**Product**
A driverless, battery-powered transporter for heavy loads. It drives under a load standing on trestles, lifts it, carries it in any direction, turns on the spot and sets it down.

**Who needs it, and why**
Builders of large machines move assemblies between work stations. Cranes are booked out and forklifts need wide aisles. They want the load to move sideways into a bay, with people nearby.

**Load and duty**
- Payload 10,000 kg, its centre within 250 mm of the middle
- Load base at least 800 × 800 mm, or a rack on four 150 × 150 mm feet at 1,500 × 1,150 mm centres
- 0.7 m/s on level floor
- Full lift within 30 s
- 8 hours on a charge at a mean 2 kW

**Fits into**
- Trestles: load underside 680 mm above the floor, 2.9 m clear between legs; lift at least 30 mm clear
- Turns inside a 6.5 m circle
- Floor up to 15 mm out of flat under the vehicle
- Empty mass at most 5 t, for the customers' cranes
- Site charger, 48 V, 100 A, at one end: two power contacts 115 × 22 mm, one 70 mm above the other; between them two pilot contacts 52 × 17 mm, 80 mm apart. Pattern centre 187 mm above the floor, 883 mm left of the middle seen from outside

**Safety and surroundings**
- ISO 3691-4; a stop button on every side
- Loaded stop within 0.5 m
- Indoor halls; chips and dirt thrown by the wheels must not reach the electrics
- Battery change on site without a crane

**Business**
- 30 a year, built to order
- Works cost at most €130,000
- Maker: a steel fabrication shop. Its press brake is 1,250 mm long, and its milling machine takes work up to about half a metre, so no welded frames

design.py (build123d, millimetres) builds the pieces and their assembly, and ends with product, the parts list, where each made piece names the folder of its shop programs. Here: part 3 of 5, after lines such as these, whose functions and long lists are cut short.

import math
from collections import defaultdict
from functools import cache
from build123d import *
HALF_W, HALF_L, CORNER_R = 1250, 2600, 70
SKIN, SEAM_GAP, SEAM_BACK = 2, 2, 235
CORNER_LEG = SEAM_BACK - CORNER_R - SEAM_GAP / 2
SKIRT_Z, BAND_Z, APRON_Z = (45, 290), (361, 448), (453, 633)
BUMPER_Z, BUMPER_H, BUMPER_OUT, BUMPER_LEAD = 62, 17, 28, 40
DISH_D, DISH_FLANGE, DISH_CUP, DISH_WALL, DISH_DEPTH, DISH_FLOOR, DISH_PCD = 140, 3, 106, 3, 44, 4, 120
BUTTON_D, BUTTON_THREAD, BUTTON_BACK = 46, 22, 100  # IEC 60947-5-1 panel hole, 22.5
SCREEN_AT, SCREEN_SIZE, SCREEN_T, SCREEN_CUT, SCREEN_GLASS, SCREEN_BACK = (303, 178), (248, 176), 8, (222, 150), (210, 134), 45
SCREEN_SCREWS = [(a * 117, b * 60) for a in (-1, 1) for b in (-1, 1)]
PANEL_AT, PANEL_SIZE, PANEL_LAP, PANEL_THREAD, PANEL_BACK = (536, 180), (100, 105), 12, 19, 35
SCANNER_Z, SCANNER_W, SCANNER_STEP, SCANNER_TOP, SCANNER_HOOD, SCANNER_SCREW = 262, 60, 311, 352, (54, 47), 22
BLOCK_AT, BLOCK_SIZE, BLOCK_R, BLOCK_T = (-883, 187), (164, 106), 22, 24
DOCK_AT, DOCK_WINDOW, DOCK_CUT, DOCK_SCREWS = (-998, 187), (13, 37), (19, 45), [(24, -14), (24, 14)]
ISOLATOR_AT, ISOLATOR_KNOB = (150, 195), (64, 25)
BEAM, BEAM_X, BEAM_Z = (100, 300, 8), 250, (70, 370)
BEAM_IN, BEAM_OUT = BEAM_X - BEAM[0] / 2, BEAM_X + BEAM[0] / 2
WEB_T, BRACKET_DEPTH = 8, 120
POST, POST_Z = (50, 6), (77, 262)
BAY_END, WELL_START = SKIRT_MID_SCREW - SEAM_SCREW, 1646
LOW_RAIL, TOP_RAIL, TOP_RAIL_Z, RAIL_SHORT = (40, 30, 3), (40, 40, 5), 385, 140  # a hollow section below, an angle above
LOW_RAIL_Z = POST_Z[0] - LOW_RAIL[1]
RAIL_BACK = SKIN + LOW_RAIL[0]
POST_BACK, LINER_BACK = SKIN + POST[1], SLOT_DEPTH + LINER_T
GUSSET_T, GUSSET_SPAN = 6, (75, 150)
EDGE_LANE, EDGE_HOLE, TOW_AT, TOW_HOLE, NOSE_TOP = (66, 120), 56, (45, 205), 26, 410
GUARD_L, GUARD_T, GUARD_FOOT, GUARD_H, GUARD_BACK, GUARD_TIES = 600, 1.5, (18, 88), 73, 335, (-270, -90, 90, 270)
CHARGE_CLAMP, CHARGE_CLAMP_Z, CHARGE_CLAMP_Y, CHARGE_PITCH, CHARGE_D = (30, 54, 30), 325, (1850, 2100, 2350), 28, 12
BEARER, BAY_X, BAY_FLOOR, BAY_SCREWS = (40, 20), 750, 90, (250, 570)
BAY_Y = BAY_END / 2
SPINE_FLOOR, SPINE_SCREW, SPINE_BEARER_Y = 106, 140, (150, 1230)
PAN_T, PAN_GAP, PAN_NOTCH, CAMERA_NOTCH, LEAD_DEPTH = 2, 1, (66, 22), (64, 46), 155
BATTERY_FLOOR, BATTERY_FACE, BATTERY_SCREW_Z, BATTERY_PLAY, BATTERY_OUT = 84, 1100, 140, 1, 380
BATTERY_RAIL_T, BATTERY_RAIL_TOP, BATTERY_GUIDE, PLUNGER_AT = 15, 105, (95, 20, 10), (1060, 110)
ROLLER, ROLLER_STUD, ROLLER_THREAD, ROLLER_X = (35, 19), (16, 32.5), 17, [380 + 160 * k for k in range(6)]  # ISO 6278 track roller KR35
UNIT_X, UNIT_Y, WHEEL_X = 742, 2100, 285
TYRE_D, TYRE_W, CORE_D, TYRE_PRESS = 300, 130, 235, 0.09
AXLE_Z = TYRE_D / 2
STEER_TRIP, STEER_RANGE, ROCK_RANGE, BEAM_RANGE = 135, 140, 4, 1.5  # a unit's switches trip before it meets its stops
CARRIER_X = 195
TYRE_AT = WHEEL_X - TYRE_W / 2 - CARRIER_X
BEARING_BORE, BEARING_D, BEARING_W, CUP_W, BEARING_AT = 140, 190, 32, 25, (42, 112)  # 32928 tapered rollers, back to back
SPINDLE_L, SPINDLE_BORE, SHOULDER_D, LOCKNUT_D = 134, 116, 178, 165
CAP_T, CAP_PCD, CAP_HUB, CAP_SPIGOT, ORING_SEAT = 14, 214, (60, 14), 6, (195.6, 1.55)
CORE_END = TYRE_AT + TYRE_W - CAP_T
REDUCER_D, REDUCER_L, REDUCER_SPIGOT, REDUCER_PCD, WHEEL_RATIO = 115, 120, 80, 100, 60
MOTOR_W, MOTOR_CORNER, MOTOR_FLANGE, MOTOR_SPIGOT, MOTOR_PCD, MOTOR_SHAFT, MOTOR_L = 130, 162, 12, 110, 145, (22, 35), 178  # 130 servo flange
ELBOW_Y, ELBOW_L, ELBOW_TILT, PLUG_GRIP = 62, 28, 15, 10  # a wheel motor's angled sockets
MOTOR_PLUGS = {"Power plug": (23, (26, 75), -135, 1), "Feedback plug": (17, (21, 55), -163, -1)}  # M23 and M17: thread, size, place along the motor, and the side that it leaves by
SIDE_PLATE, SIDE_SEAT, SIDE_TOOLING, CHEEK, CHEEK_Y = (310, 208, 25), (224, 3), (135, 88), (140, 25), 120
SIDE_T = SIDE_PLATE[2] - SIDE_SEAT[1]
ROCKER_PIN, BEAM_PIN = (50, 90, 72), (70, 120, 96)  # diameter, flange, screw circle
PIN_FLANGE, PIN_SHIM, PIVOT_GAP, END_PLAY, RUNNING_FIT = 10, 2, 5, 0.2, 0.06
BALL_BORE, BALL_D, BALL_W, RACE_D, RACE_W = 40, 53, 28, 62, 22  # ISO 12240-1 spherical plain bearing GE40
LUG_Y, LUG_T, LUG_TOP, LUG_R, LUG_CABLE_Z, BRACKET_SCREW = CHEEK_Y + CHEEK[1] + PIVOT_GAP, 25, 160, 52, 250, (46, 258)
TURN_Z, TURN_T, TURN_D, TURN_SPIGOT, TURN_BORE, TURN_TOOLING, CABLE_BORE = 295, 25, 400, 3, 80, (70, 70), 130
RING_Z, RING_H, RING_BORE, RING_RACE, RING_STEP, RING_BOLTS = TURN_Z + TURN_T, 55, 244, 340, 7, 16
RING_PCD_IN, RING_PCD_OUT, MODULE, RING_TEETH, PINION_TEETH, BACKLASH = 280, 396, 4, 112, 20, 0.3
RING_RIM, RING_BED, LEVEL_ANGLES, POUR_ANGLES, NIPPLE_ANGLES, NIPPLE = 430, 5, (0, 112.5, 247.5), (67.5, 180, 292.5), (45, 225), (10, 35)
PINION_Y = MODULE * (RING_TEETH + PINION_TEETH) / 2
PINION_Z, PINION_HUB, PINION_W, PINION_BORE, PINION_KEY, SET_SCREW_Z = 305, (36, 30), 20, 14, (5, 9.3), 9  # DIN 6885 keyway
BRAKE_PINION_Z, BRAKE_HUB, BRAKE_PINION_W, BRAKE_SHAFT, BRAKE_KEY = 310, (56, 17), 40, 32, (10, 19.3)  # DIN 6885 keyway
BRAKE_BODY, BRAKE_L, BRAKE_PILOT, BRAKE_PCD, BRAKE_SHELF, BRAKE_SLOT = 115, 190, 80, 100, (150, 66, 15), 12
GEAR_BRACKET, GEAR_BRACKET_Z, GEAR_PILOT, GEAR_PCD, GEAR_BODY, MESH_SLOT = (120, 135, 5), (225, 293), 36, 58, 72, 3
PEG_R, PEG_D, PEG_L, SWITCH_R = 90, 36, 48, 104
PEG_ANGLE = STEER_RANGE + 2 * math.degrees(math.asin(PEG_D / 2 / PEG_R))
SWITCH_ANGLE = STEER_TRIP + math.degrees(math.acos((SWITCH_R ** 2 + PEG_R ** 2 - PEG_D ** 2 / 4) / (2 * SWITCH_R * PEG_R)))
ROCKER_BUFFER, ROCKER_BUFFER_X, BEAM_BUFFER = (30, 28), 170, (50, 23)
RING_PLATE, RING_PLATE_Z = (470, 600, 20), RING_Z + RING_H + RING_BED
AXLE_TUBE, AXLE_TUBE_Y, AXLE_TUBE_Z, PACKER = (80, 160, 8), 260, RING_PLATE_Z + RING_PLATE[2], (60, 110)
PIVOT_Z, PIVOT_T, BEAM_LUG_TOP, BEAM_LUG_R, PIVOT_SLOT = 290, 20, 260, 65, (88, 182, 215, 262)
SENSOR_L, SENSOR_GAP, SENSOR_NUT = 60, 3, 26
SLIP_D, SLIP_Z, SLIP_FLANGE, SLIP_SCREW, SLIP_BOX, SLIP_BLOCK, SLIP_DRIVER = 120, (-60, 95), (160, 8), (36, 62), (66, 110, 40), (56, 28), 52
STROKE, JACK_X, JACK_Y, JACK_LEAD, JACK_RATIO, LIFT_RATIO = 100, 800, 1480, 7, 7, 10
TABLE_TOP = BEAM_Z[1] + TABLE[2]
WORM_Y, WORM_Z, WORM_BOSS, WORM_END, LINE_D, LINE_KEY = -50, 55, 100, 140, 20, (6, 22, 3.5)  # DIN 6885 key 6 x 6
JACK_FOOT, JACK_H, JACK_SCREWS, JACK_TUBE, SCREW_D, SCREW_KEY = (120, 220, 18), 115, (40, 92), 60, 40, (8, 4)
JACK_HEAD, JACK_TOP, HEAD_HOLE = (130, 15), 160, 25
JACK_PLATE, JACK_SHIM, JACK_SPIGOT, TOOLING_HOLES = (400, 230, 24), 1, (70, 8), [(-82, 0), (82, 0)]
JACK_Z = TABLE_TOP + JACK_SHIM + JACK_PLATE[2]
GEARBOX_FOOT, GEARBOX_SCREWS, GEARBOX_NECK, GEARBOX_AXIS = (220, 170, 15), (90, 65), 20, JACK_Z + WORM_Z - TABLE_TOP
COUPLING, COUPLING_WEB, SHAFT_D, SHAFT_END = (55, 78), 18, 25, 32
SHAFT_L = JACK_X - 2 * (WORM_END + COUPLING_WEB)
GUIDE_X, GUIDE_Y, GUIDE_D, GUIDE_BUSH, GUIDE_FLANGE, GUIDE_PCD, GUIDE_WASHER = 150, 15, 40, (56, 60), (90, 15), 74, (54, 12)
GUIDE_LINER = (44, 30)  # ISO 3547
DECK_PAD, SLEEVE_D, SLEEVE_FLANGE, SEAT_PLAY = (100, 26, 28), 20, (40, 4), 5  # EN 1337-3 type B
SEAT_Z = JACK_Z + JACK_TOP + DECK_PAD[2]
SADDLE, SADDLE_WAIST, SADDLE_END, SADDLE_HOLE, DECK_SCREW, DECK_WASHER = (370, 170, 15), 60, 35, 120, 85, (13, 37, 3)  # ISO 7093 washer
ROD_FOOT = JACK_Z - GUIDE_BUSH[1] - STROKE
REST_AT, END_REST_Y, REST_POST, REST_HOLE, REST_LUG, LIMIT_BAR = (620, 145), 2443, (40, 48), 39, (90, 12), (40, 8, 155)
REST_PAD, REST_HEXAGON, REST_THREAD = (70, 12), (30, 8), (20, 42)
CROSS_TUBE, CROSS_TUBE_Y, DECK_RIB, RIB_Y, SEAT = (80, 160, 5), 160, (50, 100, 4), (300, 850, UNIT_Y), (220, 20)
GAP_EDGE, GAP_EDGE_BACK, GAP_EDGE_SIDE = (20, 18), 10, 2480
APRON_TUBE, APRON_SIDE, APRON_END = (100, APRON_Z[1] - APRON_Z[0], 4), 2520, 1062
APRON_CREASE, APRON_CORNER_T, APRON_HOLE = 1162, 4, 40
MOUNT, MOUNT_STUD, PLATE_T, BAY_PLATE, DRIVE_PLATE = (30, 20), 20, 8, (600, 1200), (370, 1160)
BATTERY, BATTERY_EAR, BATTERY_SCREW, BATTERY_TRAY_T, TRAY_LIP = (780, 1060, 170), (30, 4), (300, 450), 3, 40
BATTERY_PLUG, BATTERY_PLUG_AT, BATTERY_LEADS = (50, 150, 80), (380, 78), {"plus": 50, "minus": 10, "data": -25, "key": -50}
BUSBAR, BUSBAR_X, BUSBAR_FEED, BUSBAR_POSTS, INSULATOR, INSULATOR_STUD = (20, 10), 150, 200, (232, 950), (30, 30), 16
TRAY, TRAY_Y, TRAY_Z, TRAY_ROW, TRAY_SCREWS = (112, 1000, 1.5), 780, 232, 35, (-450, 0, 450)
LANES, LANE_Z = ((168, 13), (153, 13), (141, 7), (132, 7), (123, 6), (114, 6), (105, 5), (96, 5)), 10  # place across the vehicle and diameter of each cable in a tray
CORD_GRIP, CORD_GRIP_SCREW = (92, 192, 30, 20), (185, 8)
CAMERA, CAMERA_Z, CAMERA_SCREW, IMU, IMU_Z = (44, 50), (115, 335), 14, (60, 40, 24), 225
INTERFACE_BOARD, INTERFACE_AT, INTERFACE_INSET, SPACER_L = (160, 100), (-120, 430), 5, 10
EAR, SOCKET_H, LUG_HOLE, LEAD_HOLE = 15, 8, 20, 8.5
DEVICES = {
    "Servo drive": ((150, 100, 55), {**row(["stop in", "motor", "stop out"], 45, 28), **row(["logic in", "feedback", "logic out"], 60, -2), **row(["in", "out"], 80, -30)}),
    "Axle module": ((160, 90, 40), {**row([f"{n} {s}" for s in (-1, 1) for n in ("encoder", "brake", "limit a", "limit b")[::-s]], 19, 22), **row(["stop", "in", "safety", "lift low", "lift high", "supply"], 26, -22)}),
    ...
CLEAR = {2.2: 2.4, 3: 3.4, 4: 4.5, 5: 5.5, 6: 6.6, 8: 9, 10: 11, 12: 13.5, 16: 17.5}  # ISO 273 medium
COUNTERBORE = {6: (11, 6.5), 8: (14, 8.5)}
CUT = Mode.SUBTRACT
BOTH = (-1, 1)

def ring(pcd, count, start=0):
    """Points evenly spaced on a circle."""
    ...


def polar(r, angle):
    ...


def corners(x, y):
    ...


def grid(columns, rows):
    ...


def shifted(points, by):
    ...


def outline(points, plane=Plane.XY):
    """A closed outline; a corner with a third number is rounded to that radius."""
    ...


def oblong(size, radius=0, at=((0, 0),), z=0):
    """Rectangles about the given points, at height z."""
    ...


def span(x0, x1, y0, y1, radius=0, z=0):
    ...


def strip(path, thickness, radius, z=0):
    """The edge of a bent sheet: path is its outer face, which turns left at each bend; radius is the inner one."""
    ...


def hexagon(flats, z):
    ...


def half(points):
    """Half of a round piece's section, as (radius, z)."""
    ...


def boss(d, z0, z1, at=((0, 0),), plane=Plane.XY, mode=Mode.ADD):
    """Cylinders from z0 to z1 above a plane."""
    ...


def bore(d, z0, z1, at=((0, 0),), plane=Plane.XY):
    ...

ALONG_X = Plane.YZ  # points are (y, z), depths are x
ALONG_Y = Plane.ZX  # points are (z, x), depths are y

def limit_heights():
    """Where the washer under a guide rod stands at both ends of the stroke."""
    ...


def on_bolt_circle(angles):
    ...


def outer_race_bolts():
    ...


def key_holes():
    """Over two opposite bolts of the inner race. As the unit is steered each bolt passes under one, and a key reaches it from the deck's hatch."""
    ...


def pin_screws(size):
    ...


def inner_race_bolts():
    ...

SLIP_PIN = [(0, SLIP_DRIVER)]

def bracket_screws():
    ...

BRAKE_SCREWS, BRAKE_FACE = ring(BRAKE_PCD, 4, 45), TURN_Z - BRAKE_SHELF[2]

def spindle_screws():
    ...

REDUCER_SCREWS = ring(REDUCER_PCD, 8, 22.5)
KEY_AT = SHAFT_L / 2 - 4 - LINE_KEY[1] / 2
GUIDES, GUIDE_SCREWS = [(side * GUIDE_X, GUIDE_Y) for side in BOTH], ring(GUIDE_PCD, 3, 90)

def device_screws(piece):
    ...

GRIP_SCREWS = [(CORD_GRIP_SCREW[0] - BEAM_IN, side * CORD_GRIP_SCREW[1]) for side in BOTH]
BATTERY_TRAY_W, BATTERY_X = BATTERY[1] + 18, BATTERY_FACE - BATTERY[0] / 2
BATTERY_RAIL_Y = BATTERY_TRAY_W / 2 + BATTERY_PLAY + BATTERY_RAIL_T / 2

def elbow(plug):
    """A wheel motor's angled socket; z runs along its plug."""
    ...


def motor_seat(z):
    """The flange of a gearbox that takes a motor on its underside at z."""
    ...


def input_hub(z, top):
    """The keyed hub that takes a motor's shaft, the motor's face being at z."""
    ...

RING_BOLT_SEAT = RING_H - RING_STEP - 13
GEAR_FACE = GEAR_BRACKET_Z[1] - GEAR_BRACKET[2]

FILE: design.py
def make_proximity_switch():
    """Sensing face on z = 0, with its lock nut."""
    with BuildPart() as switch:
        boss(12, 0, SENSOR_L)
        extrude(hexagon(17, SENSOR_NUT), amount=4)
    return switch.part


# ---------------------------------------------------------------- bought: lift
def line_shaft(y, z, swell, width):
    """A shaft along x with a key at each end, and its worm or gear in the middle."""
    with BuildPart() as shaft:
        boss(LINE_D - 0.02, -WORM_END, WORM_END, [(y, z)], ALONG_X)
        boss(swell, -width / 2, width / 2, [(y, z)], ALONG_X)
        extrude(oblong((LINE_KEY[1], LINE_KEY[0]), 0, [(side * (WORM_END - 15), y) for side in BOTH], z), amount=LINE_D / 2 + LINE_KEY[0] - LINE_KEY[2])
    return shaft.part


def screw_key(play, z):
    """The key in a jack's neck that keeps its screw from turning."""
    return span(SCREW_D / 2 - SCREW_KEY[1] + play, SCREW_D / 2 + 1, play - SCREW_KEY[0] / 2, SCREW_KEY[0] / 2 - play, z=z)


def make_jack_housing():
    worm = [(WORM_Y, WORM_Z)]
    with BuildPart() as housing:
        extrude(oblong(JACK_FOOT, 12), amount=JACK_FOOT[2])
        boss(JACK_FOOT[0] - 4, 0, 105)
        boss(80, 105, JACK_H)
        boss(56, -WORM_BOSS, WORM_BOSS, worm, ALONG_X)
        boss(JACK_SPIGOT[0] - RUNNING_FIT / 2, -JACK_SPIGOT[1], 0)
        boss(JACK_TUBE, -135, 0)
        bore(CLEAR[16], 0, JACK_FOOT[2], corners(*JACK_SCREWS))
        bore(SCREW_D + 0.2, -130, JACK_H)
        bore(77, WORM_Z - 25.05, WORM_Z + 25.05)
        bore(LINE_D + 0.1, -WORM_BOSS, WORM_BOSS, worm, ALONG_X)
        bore(26, -40.05, 40.05, worm, ALONG_X)
        extrude(screw_key(0.05, JACK_H), amount=-30)
    return housing.part


def make_jack_worm():
    return line_shaft(WORM_Y, WORM_Z, 23, 80)


def make_jack_wheel():
    with BuildPart() as wheel:
        boss(76, WORM_Z - 25, WORM_Z + 25)
        bore(SCREW_D + 0.1, 0, 2 * WORM_Z)
    return wheel.part


def make_jack_screw():
    with BuildPart() as screw:
        boss(SCREW_D, -120, JACK_TOP)
        extrude(screw_key(0, -120), amount=120 + JACK_TOP, mode=CUT)
        boss(JACK_HEAD[0], JACK_TOP - JACK_HEAD[1], JACK_TOP)
        bore(12, JACK_TOP - HEAD_HOLE, JACK_TOP)
    return screw.part


def make_deck_pad():
    """A laminated bearing, at 5.1 MPa of its 10 under the worst jack load. It gives sideways at 0.33 kN a mm, so the rods take nine tenths of a side load.
    Its four steel plates of 2 lie inside the rubber, and aren't drawn"""
    with BuildPart() as pad:
        boss(DECK_PAD[0], 0, DECK_PAD[2])
        bore(DECK_PAD[1], 0, DECK_PAD[2])
    return pad.part


REST_NECK = REST_PAD[1] + REST_HEXAGON[1]


def make_rest_screw():
    """Its pad's face lies on z = 0."""
    with BuildPart() as screw:
        boss(REST_PAD[0], -REST_PAD[1], 0)
        extrude(hexagon(REST_HEXAGON[0], -REST_NECK), amount=REST_HEXAGON[1])
        boss(REST_THREAD[0], -REST_NECK - REST_THREAD[1], -REST_NECK)
    return screw.part


COVER_L = JACK_TOP - JACK_HEAD[1] - JACK_H


def make_screw_cover():
    """A spiral of spring strip that opens like a telescope and keeps dirt off the screw; free length 160."""
    with BuildPart() as cover:
        for k in range(4):
            boss(58 - 3 * k, 0, COVER_L * (k + 3) / 6)
        bore(SCREW_D + 5, 0, COVER_L)
    return cover.part


def make_gearbox_case():
    with BuildPart() as case:
        extrude(oblong(GEARBOX_FOOT, 12), amount=GEARBOX_FOOT[2])
        extrude(oblong((130, 120), 10), amount=GEARBOX_AXIS + 60)
        boss(70, -WORM_BOSS, WORM_BOSS, [(0, GEARBOX_AXIS)], ALONG_X)
        boss(MOTOR_SPIGOT + 10, 4 - GEARBOX_NECK, 0)
        motor_seat(-GEARBOX_NECK)
        bore(CLEAR[10], 0, GEARBOX_FOOT[2], corners(*GEARBOX_SCREWS))
        bore(44.1, -GEARBOX_NECK, GEARBOX_AXIS - 20)
        bore(LINE_D + 0.1, -WORM_BOSS, WORM_BOSS, [(0, GEARBOX_AXIS)], ALONG_X)
        bore(71, -25.05, 25.05, [(0, GEARBOX_AXIS)], ALONG_X)
    return case.part


def make_gearbox_input():
    return input_hub(-GEARBOX_NECK, GEARBOX_AXIS - 35.5)


def make_gearbox_output():
    return line_shaft(0, GEARBOX_AXIS, 70, 50)


def make_guide_liner():
    """As pressed in; its butt joint isn't drawn"""
    with BuildPart() as liner_:
        boss(GUIDE_LINER[0] + 0.05, 0, GUIDE_LINER[1])
        chamfer(liner_.edges().filter_by(GeomType.CIRCLE), 0.6)
        bore(GUIDE_D + RUNNING_FIT, 0, GUIDE_LINER[1])
    return liner_.part


def make_coupling():
    """Along z, its keyways toward +y."""
    with BuildPart() as coupling:
        boss(COUPLING[0], -COUPLING[1] / 2, COUPLING[1] / 2)
        for side in BOTH:
            bore(LINE_D, side * COUPLING_WEB / 2, side * COUPLING[1])
            extrude(span(-LINE_KEY[0] / 2, LINE_KEY[0] / 2, 0, LINE_D / 2 + 2.8, z=side * COUPLING_WEB / 2), amount=side * COUPLING[1], mode=CUT)
    return coupling.part


def make_key():
    with BuildPart() as key:
        with BuildSketch(ALONG_Y):
            SlotOverall(LINE_KEY[1], LINE_KEY[0])
        extrude(amount=LINE_KEY[0])
    return key.part


# ---------------------------------------------------------------- bought: what shows outside
def bumper_section(plane):
    """Along the sketch's x it stands out from the skirt."""
    low, high = BUMPER_Z - BUMPER_H / 2, BUMPER_Z + BUMPER_H / 2
    return outline([(0, low), (BUMPER_OUT, low, 7), (BUMPER_OUT, high, 7), (0, high)], plane)


def straight_bumper(length):
    with BuildPart() as edge:
        extrude(bumper_section(Plane.XY), amount=length / 2, both=True)
    return edge.part


def make_corner_bumper():
    with BuildPart() as edge:
        start = Plane((CORNER_R, 0, 0), (1, 0, 0), (0, -1, 0))
        revolve(bumper_section(start), Axis.Z, 90)
        extrude(bumper_section(start), amount=CORNER_LEG, dir=(0, -1, 0))
        extrude(bumper_section(Plane((0, CORNER_R, 0), (0, 1, 0), (1, 0, 0))), amount=CORNER_LEG, dir=(-1, 0, 0))
    return edge.part


def straight_gap_edge(length):
    """Hangs under an apron, behind the band"""
    with BuildPart() as edge:
        extrude(outline([(0, 0), (-GAP_EDGE[0], 0), (-GAP_EDGE[0], -GAP_EDGE[1], 5), (0, -GAP_EDGE[1], 5)]), amount=length / 2, both=True)
    return edge.part


def make_corner_gap_edge():
    """Drawn about the apron's crease"""
    side, knee = HALF_W - GAP_EDGE_BACK - APRON_CREASE, -GAP_EDGE_BACK / 2
    path = [(side, GAP_EDGE_SIDE + SEAM_GAP - HALF_L), (side, knee - side - GAP_EDGE_BACK), (knee, -GAP_EDGE_BACK), (APRON_END + SEAM_GAP - APRON_CREASE, -GAP_EDGE_BACK)]
    with BuildPart() as edge:
        extrude(strip(path, GAP_EDGE[0], 10), amount=GAP_EDGE[1] / 2, both=True)
    return edge.part


def make_stop_button():
    r = BUTTON_D / 2
    with BuildPart() as button:
        revolve(half([(0, 2), (r, 2, 3), (r, -30), (16, -30), (16, -DISH_DEPTH), (BUTTON_THREAD / 2, -DISH_DEPTH), (BUTTON_THREAD / 2, -62), (0, -62)]), Axis.Z)
    return button.part


def make_stop_contacts():
    back = -DISH_DEPTH - DISH_FLOOR
    with BuildPart() as block:
        boss(34, back - 16, back)
        extrude(oblong((40, 30), 3, z=back - 16), amount=-BUTTON_BACK - back + 16)
        bore(BUTTON_THREAD, back - 16, back)
    return block.part


def make_screen_case():
    with BuildPart() as case:
        extrude(oblong(SCREEN_SIZE, 8), amount=SCREEN_T)
        chamfer(case.edges().group_by(Axis.Z)[-1], 1.5)
        extrude(oblong([size - 2 for size in SCREEN_CUT], 3), amount=-SCREEN_BACK)
        extrude(oblong([size + 3 for size in SCREEN_GLASS], z=SCREEN_T), amount=-2, mode=CUT)
        bore(4, 0, SCREEN_T - 1, SCREEN_SCREWS)
    return case.part


def make_screen_glass():
    with BuildPart() as glass:
        extrude(oblong(SCREEN_GLASS, z=SCREEN_T), amount=-2)
    return glass.part


def make_panel_device(name):
    """A socket or switch for a 19 hole."""
    height = {"USB socket": 3, "Start button": 3, "Key switch": 8, "Network socket": 5, "Pendant socket": 12}[name]
    with BuildPart() as device:
        extrude(oblong((25, 25), 3), amount=height) if name == "Network socket" else boss(26, 0, height)
        boss(PANEL_THREAD, -PANEL_BACK, 0)
        if name == "USB socket":
            extrude(oblong((5, 13), 0, [(-4.5, 0), (4.5, 0)], height), amount=-12, mode=CUT)
        if name == "Start button":
            boss(18, height, height + 2)
        if name == "Key switch":
            extrude(oblong((4, 20), 1.5, z=height), amount=12)
        if name == "Network socket":
            extrude(oblong((12, 10), z=height), amount=-15, mode=CUT)
        if name == "Pendant socket":
            bore(17, 4, height)
    return device.part


def make_ring_nut():
    with BuildPart() as nut:
        extrude(hexagon(22, 0), amount=4)
        bore(PANEL_THREAD, 0, 4)
    return nut.part


def make_aerial():
    with BuildPart() as patch:
        extrude(oblong((60, 100), 3), amount=2)
    return patch.part


def make_scanner():
    step, top = SCANNER_STEP - SCANNER_Z, SCANNER_TOP - SCANNER_Z
    with BuildPart() as scanner:
        extrude(oblong((SCANNER_W, SCANNER_W), 8), amount=step)
        revolve(half([(0, step), (SCANNER_HOOD[0] / 2, step), (SCANNER_HOOD[1] / 2, top, 3), (0, top)]), Axis.Z)
        boss(18, -12, 0)
        bore(4, 0, 10, [(0, side * SCANNER_SCREW) for side in BOTH])
    return scanner.part


def make_dock_sensor():
    with BuildPart() as sensor:
        extrude(oblong([size - 1 for size in DOCK_WINDOW], 1.5), amount=POST[1])
        extrude(span(-7, 16, -22, 22, 2), amount=-25)
        extrude(span(0, 30, -22, 22, 2), amount=-3)
        bore(CLEAR[4], -3, 0, DOCK_SCREWS)
    return sensor.part


# ---------------------------------------------------------------- bought: electrics
SUPPLY_Z = INSULATOR[1] + BUSBAR[1] + 3.5


def make_device(name):
    """A housed unit with two ears and its sockets on top."""
    (width, length, height), sockets = DEVICES[name]
    with BuildPart() as device:
        extrude(oblong((width, length), 4), amount=height)
        extrude(oblong((width - 10, length + 2 * EAR), 4), amount=3)
        bore(CLEAR[5], 0, 3, device_screws(name))
        boss(14, height, height + SOCKET_H, list(sockets.values()))
        if name == "Servo drive":  # keyed supply sockets: plus is round, minus square
            boss(14, -width / 2 - SOCKET_H, 0, [(0, SUPPLY_Z)], ALONG_X)
            extrude(ALONG_X * oblong((14, 14), 2, [(0, SUPPLY_Z)]), amount=width / 2 + SOCKET_H)
        if name in ("Navigation computer", "Converter"):
            extrude(oblong((5, length - 80), 0, [(12 * k, 0) for k in range(-int(width / 26), int(width / 26) + 1)], height), amount=-12, mode=CUT)  # cooling fins
        if name == "Sounder":
            bore(44, height - 12, height, [(0, 8)])
        if name == "Isolator":
            knob = -POST_BACK - ISOLATOR_KNOB[1]
            boss(ISOLATOR_KNOB[0], knob + 15, 0)
            extrude(oblong((14, ISOLATOR_KNOB[0] - 8), 5, z=knob), amount=15)
            bore(8, -7, 7, [(18, knob + 8)], ALONG_X)  # for a padlock
    return device.part


EAR_SCREWS = [(side * BATTERY_RAIL_Y, BATTERY_SCREW_Z - BATTERY_FLOOR - BATTERY_TRAY_T) for side in BOTH]


def make_battery():
    """A sealed low pack, which passes under the slot's liner; ears and handle are on its outer face."""
    face = BATTERY[0] / 2
    with BuildPart() as battery:
        extrude(oblong(BATTERY, 10), amount=BATTERY[2])
        extrude(ALONG_X.offset(face) * oblong((2 * BATTERY_RAIL_Y + 30, BATTERY_EAR[0]), 4, [(0, EAR_SCREWS[0][1])]), amount=BATTERY_EAR[1])
        extrude(ALONG_X.offset(face) * oblong((CLEAR[8] + 3, CLEAR[8]), 4, EAR_SCREWS), amount=BATTERY_EAR[1], mode=CUT)
        extrude(outline([(face, -150), (face + 50, -150, 20), (face + 50, 150, 20), (face, 150), (face, 135), (face + 35, 135, 5), (face + 35, -135, 5), (face, -135)], Plane.XY.offset(115)), amount=20)
        bore(6, 0, 10, corners(*BATTERY_SCREW))
    return battery.part


def make_battery_plug():
    """Touch-proof and latched, its leads upward; drawn where it sits on the battery."""
    with BuildPart() as plug:
        extrude(oblong(BATTERY_PLUG, 4, [((BATTERY[0] + BATTERY_PLUG[0]) / 2, BATTERY_PLUG_AT[0])], BATTERY_PLUG_AT[1]), amount=BATTERY_PLUG[2])
    return plug.part


def make_battery_roller():
    """Stands on z = 0; its stud is plain in the rail, and threaded beyond it."""
    d, length = ROLLER_STUD
    with BuildPart() as roller:
        boss(ROLLER[0], 0, ROLLER[1])
        boss(d - RUNNING_FIT / 2, ROLLER_THREAD - length, 0)
        boss(d, -length, ROLLER_THREAD - length)
        extrude(hexagon(8, ROLLER[1]), amount=-6, mode=CUT)
    return roller.part


def make_plunger():
    """Its shoulder lies on z = 0, and its pin points down."""
    with BuildPart() as plunger:
        extrude(hexagon(14, 0), amount=8)
        boss(10, 8, 20)
        boss(25, 20, 32)
        boss(12, -BATTERY_RAIL_T, 0)
        boss(6, -BATTERY_RAIL_T - 6, 0)
    return plunger.part


def make_camera():
    """Its back lies on z = 0, and it looks along +y."""
    with BuildPart() as camera:
        extrude(oblong(CAMERA, 3), amount=CAMERA[0])
        boss(34, 0, CAMERA[1] / 2 + 28, [(CAMERA[0] / 2, 0)], ALONG_Y)
        bore(4, 0, 10, [(side * CAMERA_SCREW, 0) for side in BOTH])
    return camera.part


def make_inertial_unit():
    with BuildPart() as unit:
        extrude(oblong(IMU, 3), amount=IMU[2])
        bore(4, 0, 10, [(side * CAMERA_SCREW, 0) for side in BOTH])
    return unit.part


CABLE_BUSHES = {"Lug bush": (LUG_HOLE, LUG_T + GEAR_BRACKET[2]), "Rail bush": (LEAD_HOLE, RAIL_BACK), "Skirt bush": (LEAD_HOLE, SKIN + 1),
                "Lane bush": (EDGE_HOLE, WEB_T)}


def make_cable_bush(d, length):
    """Lines a hole in steel; its collar lies on z = 0."""
    with BuildPart() as bush:
        boss(d, -length, 0)
        boss(d + 4, 0, 1.5)
        bore(d - 2, -length, 1.5)
    return bush.part


def make_cord_grip():
    """A split block that grips the cables of one drive unit where they leave their tray; x as in the tray."""
    inner, outer, length, height = CORD_GRIP
    with BuildPart() as grip:
        extrude(span(inner - BEAM_IN, outer - BEAM_IN, -length / 2, length / 2), amount=height)
        for x, d in LANES:
            bore(d, -length, length, [(LANE_Z - TRAY[2], x - BEAM_IN)], ALONG_Y)
        bore(4, 0, 12, GRIP_SCREWS)
    return grip.part


def make_charge_clamp():
    """Holds both charging cables, which run along x; its back lies on z = 0."""
    with BuildPart() as clamp:
        extrude(oblong(CHARGE_CLAMP, 3), amount=CHARGE_CLAMP[2])
        bore(CHARGE_D, -CHARGE_CLAMP[0], CHARGE_CLAMP[0], [(side * CHARGE_PITCH / 2, CHARGE_CLAMP[2] / 2) for side in BOTH], ALONG_X)
        bore(CLEAR[6], 0, CHARGE_CLAMP[2])
    return clamp.part


LUG_REACH, LUG_BARREL = 40, -5


def make_cable_lug():
    with BuildPart() as tag:
        extrude(span(-9, 20, -9, 9, 4), amount=3)
        boss(14, 16, LUG_REACH, [(0, LUG_BARREL)], ALONG_X)
        bore(8.4, 0, 3)
    return tag.part


# ---------------------------------------------------------------- bought: fasteners
HEADS = {"ISO4762": {4: (7, 3), 5: (8.5, 4), 6: (10, 5), 8: (13, 6), 10: (16, 8), 12: (18, 10), 16: (24, 14)},  # head and key
         "ISO7380": {3: (5.7, 2), 5: (9.5, 3), 6: (10.5, 4)}, "ISO10642": {3: (6.72, 2), 6: (13.44, 4)}, "ISO4026": {5: (5, 2.5), 8: (8, 4)}, "TAPPING": {2.2: (4.2, 1.5)}}


def make_screw(standard, d, length):
    head, key = HEADS[standard][d]
    r, tip = d / 2, min(0.6, 0.12 * d)
    point = [(0.3, -length), (r, 0.8 * d - length)] if standard == "TAPPING" else [(r - tip, -length), (r, tip - length)]
    crown = {"ISO4762": [(r, 0), (head / 2, 0), (head / 2, 0.9 * d), (0.44 * head, d)],
             "ISO7380": [(r, 0), (head / 2, 0), (head / 2, 0.08 * d), (0.4 * head, 0.36 * d, 0.6 * d), (0.2 * head, 0.55 * d)],
             "TAPPING": [(r, 0), (head / 2, 0), (head / 2, 0.5 * d), (0.3 * head, 0.8 * d)],
             "ISO10642": [(r, r - head / 2), (head / 2, 0)], "ISO4026": [(r, 0)]}[standard]
    top = crown[-1][1]
    with BuildPart() as screw:
        revolve(half([(0, -length), *point, *crown, (0, top)]), Axis.Z)
        extrude(hexagon(key, top), amount=-(0.55 if standard == "ISO4762" else 0.35) * d, mode=CUT)
    return screw.part


def make_nut(d, flats, height):
    with BuildPart() as nut:
        extrude(hexagon(flats, 0), amount=height)
        bore(d, 0, height)
    return nut.part


def make_washer(hole, d, thickness):
    with BuildPart() as washer:
        boss(d, 0, thickness)
        bore(hole, 0, thickness)
    return washer.part


NUT_M20, NUT_M16, NUT_M8, NUT_M6, NUT_M3 = (20, 30, 10), (16, 24, 8), (8, 13, 6.8), (6, 10, 5.2), (3, 5.5, 4)
WASHER_M16, WASHER_M10 = (17, 30, 3), (10.5, 20, 2)


# ---------------------------------------------------------------- putting it together
places, bodies, joins, order = defaultdict(list), {"frame": []}, [], []
joints, couples, stops, drives, springs, tyres, cables = [], [], [], [], [], [], []
X, Y, Z = Vector(1, 0, 0), Vector(0, 1, 0), Vector(0, 0, 1)
OVER = Rot(180, 0, 0)
ENDS = [Rot(0, 0, 0), Rot(0, 0, 180)]  # rear, front
LENGTHWISE = Plane((0, 0, 0), X, -Y).location
CROSSWISE = Plane((0, 0, 0), Y, X).location
# The four faces, anticlockwise from the charging end: x along the face, y up, z outward. Corner k follows face k.
FACE_HALF = [HALF_W, HALF_L] * 2
FACES = [Rot(0, 0, 90 * k) * Pos(0, -FACE_HALF[k - 1], 0) * LENGTHWISE for k in range(4)]
FRONT, RIGHT, REAR, LEFT = range(4)
CORNERS = [Rot(0, 0, 90 * k) * Pos(FACE_HALF[k] - CORNER_R, CORNER_R - FACE_HALF[k - 1], 0) * Rot(0, 0, -90) for k in range(4)]
SCANNER_CORNERS = (LEFT, RIGHT)
ALONG_FACE, INTO_FACE = Rot(0, -90, 0), Rot(0, 90, 0)  # z runs along a face, and x out of it or into it
SCREW_NAMES = {"ISO4762": "Cap screw", "ISO7380": "Button screw", "ISO10642": "Countersunk screw", "ISO4026": "Set screw", "TAPPING": "Tapping screw"}
fasteners = {}


def point(place, *local):
    return (place * Pos(*local)).position


def heading(place, local=Z):
    return point(place, local) - place.position


def listed(vector):
    return [round(v, 4) for v in vector]


class Bench:
    """Pieces in the order in which they go together: the vehicle itself, or a group that is built aside."""

    def __init__(self, body="frame", steps=None):
        self.body, self.steps = body, [] if steps is None else steps

    def copy(self, piece, place, body=None):
        places[piece].append(place)
        name = f"{piece}-{len(places[piece])}"
        bodies.setdefault(body or self.body, []).append(name)
        return name

    def put(self, names, way, travel):
        self.steps.append({"put": names, "from": listed(way), "travel": travel} if self.steps else {"put": names})
        return names

    def fit(self, piece, place, way=Z, travel=100, body=None, **joined):
        """One piece; weld, press or glue names what it is joined to."""
        name = self.copy(piece, place, body)
        joins.extend([name, other, kind] for kind, others in joined.items() for other in others)
        return self.put([name], way, travel)[0]

    def unit(self, parts, place, way=Z, travel=100):
        """The parts of one bought unit, each with the body that carries it."""
        return self.put([self.copy(piece, place, body) for piece, body in parts], way, travel)

    def screws(self, standard, d, length, place, points, z=0, body=None, travel=None):
        """Screws whose heads bear at height z of a place, and that come from above it. Those in tapped steel are set with threadlocker."""
        size = f"{d}x{length}" if standard == "TAPPING" else f"M{d}x{length}"
        piece = f"{SCREW_NAMES[standard]} {size}"
        fasteners[piece] = (standard, d, length, size)
        return self.put([self.copy(piece, place * Pos(x, y, z), body) for x, y in points], heading(place), travel or length + 5)

    def lowered(self, height):
        """What was put last is first lowered from that height, and then goes in."""
        step = self.steps.pop()
        self.steps.append({"put": step["put"], "path": [listed(Vector(step["from"]) * step["travel"]), [0, 0, height]]})

    def mount(self, name, group, way, travel):
        order.append({"group": name, "steps": group.steps})
        self.put([f"@{name}"], way, travel)


def hinge(name, on, place, axis, **words):
    joints.append({"name": name, "type": "hinge", "on": on, "moves": name, "at": listed(place.position), "axis": listed(axis), **words})


def weld_ring_plate(bench, hub, way, travel, tubes=()):
    """A ring plate with its two stop posts."""
    plate = bench.fit("Ring plate", hub * Pos(0, 0, RING_PLATE_Z), way, travel, weld=tubes)
    return plate, [bench.fit("Stop post", hub * Pos(*polar(PEG_R, side * PEG_ANGLE), RING_PLATE_Z - PEG_L), -Z, 30, weld=[plate]) for side in BOTH]

def weld_frame(line):
    """The backbone of two box beams, its cross plates and the edge rails; all seams are MAG fillets."""
    beam_at = Pos(-BEAM_X, 0, sum(BEAM_Z) / 2) * LENGTHWISE
    first = line.fit("Main beam", beam_at)
    between = [("Centre plate", LENGTHWISE), *(("Diaphragm", end * Pos(0, y, 0) * LENGTHWISE) for end in ENDS for y in (BAY_END, WELL_START)),
               *(("Pivot plate", pivot * Pos(0, 0, AXLE_TUBE_Y + LUG_T / 2 + PIVOT_GAP)) for pivot in PIVOTS),
               *(("Spine bearer", end * Pos(0, y, SPINE_FLOOR) * Rot(0, 0, 90)) for end in ENDS for y in SPINE_BEARER_Y)]
    inside = [line.fit(piece, place, X, 30, weld=[first]) for piece, place in between]
    beams = {LEFT: first, RIGHT: line.fit("Main beam", ENDS[1] * beam_at, X, 30, weld=inside)}
    webs = {}
    for k, beam in beams.items():
        for u in (-WELL_START, -BAY_END, 0, BAY_END, WELL_START):
            webs[k, u] = line.fit("Bulkhead" if (k, abs(u)) == (LEFT, BAY_END) else "Outrigger", FACES[k] * Pos(u, 0, -HALF_W) * ALONG_FACE, heading(FACES[k]), 30, weld=[beam])
    for x, y in corners(BAY_SCREWS[0], 1):
        line.fit("Bay bearer", Pos(x - BAY_X, y * BAY_Y, BAY_FLOOR), -Z, 60, weld=[webs[LEFT, 0], webs[LEFT, -y * BAY_END]])
    rests = []
    for end, side in zip(ENDS, (1, -1)):
        under = [webs[k, way * side * u] for k, way in ((RIGHT, 1), (LEFT, -1)) for u in (BAY_END, WELL_START)]
        table = line.fit("Lift table", end * Pos(0, JACK_Y, BEAM_Z[1]), Z, 100, weld=[*beams.values(), *under])
        for x in BOTH:
            for at, base, top in (((x * REST_AT[0], JACK_Y + REST_AT[1], TABLE_TOP), table, APRON_Z[1] - CROSS_TUBE[1]),
                                  ((x * BEAM_X, END_REST_Y, BEAM_Z[1]), beams[RIGHT if x == side else LEFT], APRON_Z[0])):
                line.fit("Rest post", end * Pos(*at), Z, 60, weld=[base])
                rests.append((end * Pos(*at[:2], top), end * Pos(*at[:2], at[2] + REST_POST[1])))
        line.fit("Limit bar", end * Pos(LIMIT_X - SENSOR_NUT, JACK_Y + GUIDE_Y, 0) * CROSSWISE, -Z, 320, weld=[table])
    for k in (FRONT, REAR):
        plate = line.fit("End plate", FACES[k] * Pos(0, 0, -BRACKET_DEPTH - WEB_T / 2), heading(FACES[k]), 30, weld=beams.values())
        for u in (-BEAM_X, BEAM_X):
            webs[k, u] = line.fit("Edge bracket", FACES[k] * Pos(u, 0, 0) * ALONG_FACE, heading(FACES[k]), 30, weld=[plate])
    rails = {}
    for k, face in enumerate(FACES):
        out, kind, seam = heading(face), ("end", "side")[k % 2], FACE_HALF[k] - SEAM_BACK
        held = [name for (on, _), name in webs.items() if on == k]
        rails[k] = [line.fit(f"Low {kind} rail", face * Pos(0, LOW_RAIL_Z + LOW_RAIL[1] / 2, -SKIN - LOW_RAIL[0] / 2) * ALONG_FACE, out, 60, weld=held),
                    line.fit(f"Top {kind} rail", face * Pos(0, TOP_RAIL_Z, -SKIN) * INTO_FACE, out, 60, weld=held)]
        for hand in BOTH:
            webs[k, hand * seam] = line.fit("Edge bracket", face * Pos(hand * seam, 0, 0) * ALONG_FACE, -out, 50, weld=rails[k])
            line.fit("Cable guard", face * Pos(hand * (seam - GUARD_BACK), POST_Z[0], 0) * INTO_FACE, Z, 30, weld=rails[k][:1])
    for side in BOTH:  # the battery rails are welded on a spacing gauge
        rail = line.fit("Battery rail", BATTERY_RAILS[side], -Y * side, 60, weld=[beams[RIGHT], rails[RIGHT][0]])
        inner = Pos(BATTERY_FACE + 10, side * (BATTERY_RAIL_Y - BATTERY_RAIL_T / 2) - BAY_Y, BATTERY_FLOOR + BATTERY_GUIDE[2] / 2)
        line.fit("Battery guide", inner * Rot(90 - 90 * side, 0, 0), Z, 30, weld=[rail])
    for k, corner in enumerate(CORNERS):
        after = (k + 1) % 4
        if k in SCANNER_CORNERS:
            brackets = [webs[k, FACE_HALF[k] - SEAM_BACK], webs[after, SEAM_BACK - FACE_HALF[after]]]
            line.fit("Scanner shelf", corner * Pos(0, 0, SCANNER_Z - GUSSET_T), heading(corner, X + Y).normalized(), 200, weld=brackets)
        for level, (z, way) in enumerate(((LOW_RAIL_Z + LOW_RAIL[1] / 2, -Z), (TOP_RAIL_Z + GUSSET_T / 2, Z))):
            line.fit("Corner gusset", corner * Pos(0, 0, z), way, 50, weld=[rails[k][level], rails[after][level]])
    for k, face in enumerate(FACES):
        out, seam = heading(face), FACE_HALF[k] - SEAM_BACK
        for u in (-seam, seam, *((-BAY_END, 0, BAY_END) if k % 2 else ())):
            line.fit("Liner post", face * Pos(u, 0, -LINER_BACK - POST[1]), out, 100, weld=[webs[k, u]])
            if (k, u) == (FRONT, -seam):
                line.fit("Charge bracket", face * Pos(0, 0, -POST_BACK), out, 30, weld=[webs[k, u], rails[k][0]])
            elif (k, u) == (RIGHT, 0):
                line.fit("Isolator bracket", face * Pos(0, 0, -POST_BACK), out, 30, weld=[webs[k, u], rails[k][0]])
            else:
                line.fit("Skirt post", face * Pos(u, 0, -POST_BACK), out, 30, weld=[webs[k, u]])
    packers = [[line.fit("Axle packer", Pos(x, side * AXLE_TUBE_Y - UNIT_Y, BEAM_Z[1]), Z, 100, weld=[beams[k]]) for k, x in ((LEFT, -BEAM_X), (RIGHT, BEAM_X))] for side in BOTH]
    tubes = [line.fit("Axle tube", Pos(0, side * AXLE_TUBE_Y - UNIT_Y, AXLE_TUBE_Z + AXLE_TUBE[1] / 2) * CROSSWISE, Z, 100, weld=pair) for side, pair in zip(BOTH, packers)]
    plates = [weld_ring_plate(line, hub, -Z, 360, tubes) for hub in HUBS[2:]]
    for (k, u), web in webs.items():
        place = FACES[k] * Pos(u, EDGE_LANE[1], -EDGE_LANE[0]) * (INTO_FACE if u > 0 else ALONG_FACE) * Pos(0, 0, WEB_T / 2)
        line.fit("Lane bush", place, heading(place), 40, press=[web])
    for k in (LEFT, RIGHT):
        for side in BOTH:
            line.fit("Rail bush", FACES[k] * Pos(side * BUMPER_LEAD, BUMPER_Z, -RAIL_BACK) * OVER, -heading(FACES[k]), 60, press=rails[k][:1])
    for pad, post_top in rests:  # each is screwed up to the empty deck and locked, once the deck stands 5 over the band
        bench = Bench()
        screw = bench.fit("Rest screw", pad)
        bench.fit("Thin nut M20", post_top, -Z, 50)
        line.mount(f"rest {screw}", bench, Z, 40)
    for y in CHARGE_CLAMP_Y:
        clamp = Pos(-BEAM_OUT, -y, CHARGE_CLAMP_Z) * ENDS[1] * CROSSWISE
        line.fit("Charge clamp", clamp, -X, 30)
        line.screws("ISO4762", 6, 40, clamp, [(0, 0)], CHARGE_CLAMP[2])
    return plates


PIVOTS = [Pos(0, UNIT_Y, PIVOT_Z) * turn * LENGTHWISE for turn in ENDS]
HUBS = [end * Pos(side * UNIT_X, UNIT_Y, 0) for end in ENDS for side in BOTH]
LIMIT_X = JACK_X - GUIDE_X - GUIDE_WASHER[0] / 2 - SENSOR_GAP
BATTERY_RAILS = {side: Pos(0, side * BATTERY_RAIL_Y - BAY_Y, 0) * LENGTHWISE for side in BOTH}


def press_pivot(bench, face, plate, pin_body):
    """A spherical bearing, flush in a plate's outer face."""
    race_, _ = bench.unit([("Pivot race", None), ("Pivot ball", pin_body)], face * Pos(0, 0, -RACE_W / 2), heading(face), 40)
    joins.append([race_, plate, "press"])


def fit_pin(bench, kind, size, face, body):
    out, head = heading(face), face * Pos(0, 0, PIN_SHIM)
    bench.fit(f"{kind} shim", face, out, 20, body)
    bench.fit(f"{kind} pin", head, out, 65, body)
    bench.screws("ISO4762", 8, 30, head, pin_screws(size), PIN_FLANGE, body)


def hang_equaliser(line):
    """The rear axle rocks on two pins, so that the vehicle stands on three points."""
    beam = Bench("equaliser")
    plates = [weld_ring_plate(beam, hub, Z, 80) for hub in HUBS[:2]]
    tubes, lugs = [], []
    for pivot in PIVOTS:
        tubes.append(beam.fit("Axle tube", Pos(0, point(pivot, 0, 0, AXLE_TUBE_Y).Y, AXLE_TUBE_Z + AXLE_TUBE[1] / 2) * CROSSWISE, Z, 50, weld=[plate for plate, _ in plates]))
        lugs.append(beam.fit("Beam lug", pivot * Pos(0, 0, AXLE_TUBE_Y - LUG_T / 2), -Z, 50, weld=tubes[-1:]))
    for pivot, lug_ in zip(PIVOTS, lugs):
        press_pivot(beam, pivot * Pos(0, 0, AXLE_TUBE_Y + LUG_T / 2), lug_, "frame")
    for side in BOTH:
        buffers = line.put([line.copy("Beam buffer", Pos(side * BEAM_X, UNIT_Y + y * AXLE_TUBE_Y, BEAM_Z[1])) for y in BOTH], Z, 30)
        stops.append({"joint": "equaliser", "at": side * BEAM_RANGE, "between": [tubes[0], buffers[0]]})
    line.mount("equaliser", beam, Z, 350)
    for pivot in PIVOTS:
        fit_pin(line, "Beam", BEAM_PIN, pivot * Pos(0, 0, AXLE_TUBE_Y + LUG_T / 2 + PIVOT_GAP + PIVOT_T), "frame")
    hinge("equaliser", "frame", PIVOTS[0], Y, range=[-BEAM_RANGE, BEAM_RANGE], holds_by="load")
    return plates


def bolt_motor(bench, place, kind, body, rotor_body):
    motor = bench.unit([(f"{kind} motor", body), (f"{kind} motor rotor", rotor_body)], place, -heading(place), MOTOR_SHAFT[1] + 15)
    bench.screws("ISO4762", 8, 20, place * OVER, ring(MOTOR_PCD, 4, 45), MOTOR_FLANGE, body)
    return motor


def plug_place(axle, plug):
    """Where a plug's mouth lies on a wheel's motor."""
    return axle * Pos(0, 0, -MOTOR_FLANGE) * elbow(plug).location * Pos(0, 0, ELBOW_L - PLUG_GRIP)


def fit_wheel(unit, axle, name, carrier):
    """A floating axle: the spindle bears the weight, and the reducer inside it turns the wheel through the cap.
    Wheel, spindle, reducer and motor go in as one, their bearings set, and are screwed from inside the carrier.
    To change a motor, the twin wheel is slid out by 45 on two long screws; the motor then draws back 50 and drops out below."""
    out, wheel, rotor = heading(axle), f"wheel {name}", f"wheel rotor {name}"
    drive = Bench(carrier)
    drive.fit("Spindle", axle)
    _, sun, output = drive.unit([("Reducer", carrier), ("Reducer input", rotor), ("Reducer output", wheel)], axle, -out, 170)  # on flange sealant, which keeps the hub's grease in
    drive.screws("ISO4762", 8, 20, axle, REDUCER_SCREWS, SPINDLE_L - COUNTERBORE[8][1])
    motor = bolt_motor(drive, axle * Pos(0, 0, -MOTOR_FLANGE), "Wheel", carrier, rotor)
    hub = Bench(wheel)
    core = hub.fit("Wheel core", axle)
    tyres.append([wheel, hub.fit("Tyre", axle, out, 130, press=[core])])
    for place, way in ((axle * Pos(0, 0, BEARING_AT[0]), -out), (axle * Pos(0, 0, BEARING_AT[1]) * OVER, out)):
        joins.append([hub.unit([("Bearing cone", carrier), ("Bearing cup", wheel)], place, way, 80)[1], core, "press"])
    hub.fit("Hub seal", axle * Pos(0, 0, TYRE_AT + 0.5), -out, 20, press=[core])
    drive.mount(wheel, hub, out, 140)
    drive.fit("Locknut", axle * Pos(0, 0, BEARING_AT[1]), out, 50)
    drive.fit("Cap O-ring", axle * Pos(0, 0, CORE_END - ORING_SEAT[1] / 2), out, 25, wheel)
    cap = drive.fit("Drive cap", axle * Pos(0, 0, CORE_END), out, 40, wheel)
    drive.fit("Hub plug", axle * Pos(0, 0, CORE_END + CAP_T), out, 15, wheel, press=[cap])
    drive.screws("ISO4762", 8, 20, axle, ring(CAP_PCD, 6), CORE_END + CAP_T - COUNTERBORE[8][1], wheel)
    unit.mount(f"drive {name}", drive, out, 200)
    for side in BOTH:  # the carrier is open below and above
        unit.screws("ISO4762", 10, 40, axle * OVER, [at for at in spindle_screws() if side * (point(axle * OVER, *at, 0).Z - AXLE_Z) > 0], SIDE_T, carrier)
        unit.lowered(side * SIDE_PLATE[1])
    hinge(wheel, carrier, axle * Pos(0, 0, TYRE_AT + TYRE_W / 2), -X)
    hinge(rotor, carrier, axle, -X)
    couples.append({"follows": rotor, "drive": wheel, "ratio": WHEEL_RATIO, "between": [sun, output], "unit": True})
    drives.append({"joint": wheel, "by": motor, "rated": 260, "peak": 520, "speed": 300, "brake": True})  # 4.8 N m at 3000 rpm, 60:1, 91 %


def fit_drive_unit(line, n, hub, axle_body, ring_plate, posts):
    """Its two wheels run opposite ways and turn it with 980 N m at 30 degrees a second; a brake holds the heading with 1120 N m."""
    carrier, table = f"rocker {n}", f"steer {n}"
    centre = hub * Pos(0, 0, AXLE_Z)
    axles = [centre * turn * Pos(CARRIER_X, 0, 0) * CROSSWISE for turn in ENDS]
    pivots = [centre * turn * LENGTHWISE for turn in ENDS]
    unit = Bench(carrier)
    sides = [unit.fit("Carrier side", axles[0] * Pos(0, 0, -SIDE_T))]
    cheeks = [unit.fit("Carrier cheek", pivot * Pos(0, 0, CHEEK_Y), heading(axles[1]), 30, weld=sides) for pivot in pivots]
    sides.append(unit.fit("Carrier side", axles[1] * Pos(0, 0, -SIDE_T), heading(axles[1]), 30, weld=cheeks))
    for pivot, cheek in zip(pivots, cheeks):
        press_pivot(unit, pivot * Pos(0, 0, CHEEK_Y + CHEEK[1]), cheek, table)
    for axle, letter in zip(axles, "ab"):
        fit_wheel(unit, axle, f"{n}{letter}", carrier)
    for axle, plug in grid(axles, MOTOR_PLUGS):
        unit.fit(plug, plug_place(axle, plug), heading(plug_place(axle, plug)), 2 * PLUG_GRIP)
    fork = Bench(table)
    plate = fork.fit("Turning plate", hub * Pos(0, 0, TURN_Z))
    lugs = [fork.fit("Rocker lug", pivot * Pos(0, 0, LUG_Y), -Z, 30, weld=[plate]) for pivot in pivots]
    encoder_at, brake_at = hub * ENDS[1] * Pos(0, PINION_Y, GEAR_FACE), hub * Pos(0, PINION_Y, BRAKE_FACE)
    fork.fit("Brake shelf", brake_at * ENDS[1], heading(pivots[1]), 40, weld=[plate, lugs[1]])
    peg = fork.fit("Stop post", hub * Pos(PEG_R, 0, RING_Z + TURN_SPIGOT), Z, 40, weld=[plate])
    buffers = fork.put([fork.copy("Rocker buffer", hub * Pos(x, y, TURN_Z) * OVER) for x, y in ring(2 * ROCKER_BUFFER_X, 2)], -Z, 30)
    fork.screws("ISO4762", 8, 20, hub, SLIP_PIN, RING_Z + TURN_SPIGOT)
    unit.mount(f"fork {n}", fork, Z, 220)
    faces = [pivot * Pos(0, 0, LUG_Y + LUG_T) for pivot in pivots]
    for face in faces:
        fit_pin(unit, "Rocker", ROCKER_PIN, face, table)
    unit.fit("Lug bush", faces[1] * Pos(0, LUG_CABLE_Z - AXLE_Z, 0), heading(faces[1]), 40, table, press=lugs[1:])
    meshed, encoder, brake = Rot(0, 0, 180 / PINION_TEETH), f"encoder {n}", f"heading brake {n}"
    geared = unit.put([unit.copy("Heading brake", brake_at, table), unit.copy("Heading brake shaft", brake_at * meshed, brake)], -Z, 100)
    unit.put([unit.copy("Washer M10", brake_at * Pos(x, y, BRAKE_SHELF[2]), table) for x, y in BRAKE_SCREWS], Z, 20)
    unit.screws("ISO4762", 10, 35, brake_at, BRAKE_SCREWS, BRAKE_SHELF[2] + WASHER_M10[2], table)
    _, outer = unit.unit([("Slewing ring inner", table), ("Slewing ring outer", axle_body)], hub * Pos(0, 0, RING_Z), Z, 60)
    unit.screws("ISO4762", 12, 55, hub, inner_race_bolts(), RING_Z + RING_BOLT_SEAT, table)

    def fit_pinion(bench, piece, seat, shaft, body):
        pinion_ = bench.fit(piece, seat, Z, 70, body)
        bench.screws("ISO4026", 5, 10, seat * Pos(0, 0, SET_SCREW_Z) * ALONG_FACE, [(0, 0)], shaft / 2 - 0.01 + 10, body)
        hinge(body, table, seat, Z)
        couples.append({"follows": body, "drive": table, "ratio": RING_TEETH / PINION_TEETH, "between": [pinion_, outer], "planet": True})

    fit_pinion(unit, "Brake pinion", brake_at * meshed * Pos(0, 0, BRAKE_PINION_Z - BRAKE_FACE), BRAKE_SHAFT, brake)
    side, out = Bench(table), heading(faces[0])
    bracket = side.fit("Gear bracket", faces[0])
    side.fit("Lug bush", faces[0] * Pos(0, LUG_CABLE_Z - AXLE_Z, GEAR_BRACKET[2]), out, 40, press=[bracket])
    side.put([side.copy("Encoder", encoder_at), side.copy("Encoder shaft", encoder_at * meshed, encoder)], -Z, 90)
    side.screws("ISO4762", 5, 12, encoder_at, ring(GEAR_PCD, 4, 45), GEAR_BRACKET[2])
    fit_pinion(side, "Pinion", encoder_at * meshed * Pos(0, 0, PINION_Z - GEAR_FACE), PINION_BORE, encoder)
    unit.mount(encoder, side, out, 80)
    unit.screws("ISO4762", 8, 20, faces[0], bracket_screws(), GEAR_BRACKET[2], table)
    top = hub * Pos(0, 0, AXLE_TUBE_Z)
    for way, fixed in zip(BOTH, posts):
        stops.append({"joint": table, "at": way * STEER_RANGE, "between": [peg, fixed]})
        stops.append({"joint": carrier, "at": way * ROCK_RANGE, "between": [sides[way > 0], buffers[way > 0]]})
    line.mount(f"drive unit {n}", unit, -Z, 380)
    line.screws("ISO4026", 8, 25, top, on_bolt_circle(LEVEL_ANGLES), 0, axle_body)
    line.screws("ISO4762", 12, 50, top, outer_race_bolts(), 0, axle_body)
    bed = line.copy("Ring bed", hub * Pos(0, 0, RING_Z + RING_H), axle_body)
    line.steps.append({"put": [bed], "in_place": "poured"})
    joins.append([bed, ring_plate, "glue"])
    for x, y in key_holes():
        line.fit("Access plug", top * Pos(x, y, 0), Z, 20, axle_body, press=[ring_plate])
    line.put([line.copy("Slip ring", top * ENDS[(n - 1) % 2 == 0], axle_body), line.copy("Slip ring rotor", top, table)], Z, 160)
    line.screws("ISO4762", 6, 25, top, corners(*SLIP_SCREW), SLIP_FLANGE[1], axle_body)
    line.put([line.copy("Proximity switch", top * Pos(*polar(SWITCH_R, way * SWITCH_ANGLE), -SENSOR_NUT), axle_body) for way in BOTH], Z, 40)
    hinge(table, axle_body, hub * Pos(0, 0, RING_Z + RING_H / 2), Z, range=[-STEER_RANGE, STEER_RANGE], holds_by=geared)
    hinge(carrier, table, centre, heading(hub, Y), range=[-ROCK_RANGE, ROCK_RANGE], holds_by="load")


def fit_lift(line, n, end):
    """One motor turns two jacks through a bevel gearbox and two cross shafts."""
    shaft, rotor = f"lift shaft {n}", f"lift rotor {n}"
    gearbox = end * Pos(0, JACK_Y + WORM_Y, TABLE_TOP)
    jacks = [end * Pos(side * JACK_X, JACK_Y, JACK_Z) for side in BOTH]
    train = Bench()
    _, pinion, output = train.unit([("Lift gearbox", "frame"), ("Lift gearbox input", rotor), ("Lift gearbox output", shaft)], gearbox * ENDS[1])
    motor = bolt_motor(train, gearbox * Pos(0, 0, -GEARBOX_NECK) * ENDS[1], "Lift", "frame", rotor)
    for side, jack, letter in zip(BOTH, jacks, "ab"):
        out, nut = heading(end, X * side), f"jack wheel {n}{letter}"
        middle = gearbox * Pos(side * JACK_X / 2, 0, GEARBOX_AXIS) * CROSSWISE
        couplings = [middle * Pos(0, 0, way * side * (SHAFT_L + COUPLING_WEB) / 2) for way in BOTH]
        train.fit("Coupling", couplings[0], out, 40, shaft)
        keyed = Bench(shaft)
        cross = keyed.fit("Cross shaft", middle)
        for way in BOTH:
            keyed.fit("Shaft key", middle * Pos(0, LINE_D / 2 - LINE_KEY[2], way * KEY_AT), Z, 15, press=[cross])
        train.mount(f"cross shaft {n}{letter}", keyed, out, 40)
        train.fit("Coupling", couplings[1], out, 40, shaft)
        _, worm, wheel, screw = parts = train.unit([("Jack", "frame"), ("Jack worm", shaft), ("Jack wheel", nut), ("Jack screw", "deck")], jack, out, 40)
        cover = jack * Pos(0, 0, JACK_H)
        parts.append(train.copy("Screw cover", cover))
        springs.append({"copy": parts[-1], "from": ["frame", listed(cover.position)], "to": ["deck", listed(point(cover, 0, 0, COVER_L))]})
        hinge(nut, "frame", jack * Pos(0, 0, WORM_Z), Z)
        couples.append({"follows": nut, "drive": "lift", "ratio": -360 / JACK_LEAD, "between": [wheel, screw], "unit": True})
        if side < 0:
            couples.append({"follows": shaft, "drive": nut, "ratio": JACK_RATIO, "between": [worm, wheel], "unit": True})
    for jack in jacks:
        line.fit("Jack shim", jack * Pos(0, 0, TABLE_TOP - JACK_Z), Z, 20)
        base = Bench()
        plate = base.fit("Jack plate", jack * Pos(0, 0, -JACK_PLATE[2]))
        for guide in (jack * Pos(x, y, 0) for x, y in GUIDES):
            bush = base.fit("Guide bush", guide, Z, 110)
            for z, way in ((GUIDE_BUSH[1] - GUIDE_LINER[1], Z), (-GUIDE_BUSH[1], -Z)):
                base.fit("Guide liner", guide * Pos(0, 0, z), way, 40, press=[bush])
            base.screws("ISO4762", 8, 30, guide, GUIDE_SCREWS, GUIDE_FLANGE[1])
        line.mount(f"base {plate}", base, Z, 200)
    line.mount(f"lift train {n}", train, Z, 380)
    line.screws("ISO4762", 10, 30, gearbox, corners(*GEARBOX_SCREWS), GEARBOX_FOOT[2])
    for jack in jacks:
        line.screws("ISO4762", 16, 60, jack, corners(*JACK_SCREWS), JACK_FOOT[2])
        line.fit("Deck pad", jack * Pos(0, 0, JACK_TOP), Z, 40, "deck")  # to change it, the raised deck is blocked and the jack run down
        head, top = Bench("deck"), jack * Pos(0, 0, SEAT_Z - JACK_Z)
        saddle = head.fit("Saddle", top * Pos(0, 0, -SADDLE[2]))
        feet = [jack * Pos(x, y, ROD_FOOT - JACK_Z) for x, y in GUIDES]
        head.put([head.copy("Guide rod", foot) for foot in feet], -Z, 30)
        head.put([head.copy("Stop washer", top * Pos(x, y, 0)) for x, y in GUIDES], Z, 20)
        head.screws("ISO4762", 12, 30, top, GUIDES, GUIDE_WASHER[1])
        line.mount(f"saddle {saddle}", head, Z, 420)
        for foot in feet:
            washer = line.fit("Stop washer", foot * OVER, -Z, 150, "deck")
            line.screws("ISO4762", 12, 30, foot * OVER, [(0, 0)], GUIDE_WASHER[1], "deck")
    stops.append({"joint": "lift", "at": STROKE, "between": [washer, bush]})
    line.put([line.copy("Proximity switch", end * Pos(LIMIT_X, JACK_Y + GUIDE_Y, z) * ALONG_FACE) for z in limit_heights()], heading(end, -X), 40)
    hinge(shaft, "frame", gearbox * Pos(0, 0, GEARBOX_AXIS), heading(end, X))
    hinge(rotor, "frame", gearbox, Z)
    couples.append({"follows": rotor, "drive": shaft, "ratio": LIFT_RATIO, "between": [pinion, output], "unit": True})
    return motor


PLATE_Z, DRIVE_PLATE_Z = (floor + PAN_T + MOUNT[1] for floor in (BAY_FLOOR, SPINE_FLOOR))
POWER_BAY, CONTROL_BAY = (Pos(-BAY_X, side * BAY_Y, PLATE_Z) for side in BOTH)
BATTERY_BAY = Pos(BATTERY_X, -BAY_Y, BATTERY_FLOOR + BATTERY_TRAY_T)
ISOLATOR = FACES[RIGHT] * Pos(*ISOLATOR_AT, -POST_BACK) * OVER
INTERFACE = CONTROL_BAY * Pos(*INTERFACE_AT, PLATE_T + SPACER_L)
BUSBAR_TOP = DRIVE_PLATE_Z + PLATE_T + INSULATOR[1] + BUSBAR[1]
CAMERAS = [Pos(0, WEB_T / 2, z) * ENDS[1] * LENGTHWISE * turn for z, turn in zip(CAMERA_Z, ENDS[::-1])]
IMU_AT = Pos(0, -WEB_T / 2, IMU_Z) * LENGTHWISE
BLOCK = FACES[FRONT] * Pos(*BLOCK_AT, -SKIN)
DOCK = FACES[FRONT] * Pos(*DOCK_AT, -POST_BACK)


def wire_plate(piece, place, layout):
    bench = Bench()
    bench.fit(piece, place)
    top = place * Pos(0, 0, PLATE_T)
    bench.put([bench.copy(device, top * Pos(x, y, 0)) for device, x, y in layout], Z, 100)
    bench.screws("ISO4762", 5, 12, top, [p for device, *at in layout for p in shifted(device_screws(device), at)], 3)
    return bench, top


def lower_plate(line, name, bench, place, mounts):
    line.put([line.copy("Rubber mount", place * Pos(x, y, -MOUNT[1])) for x, y in mounts], Z, 30)
    line.mount(name, bench, Z, 320)
    line.screws("ISO4762", 8, 16, place, mounts, PLATE_T)
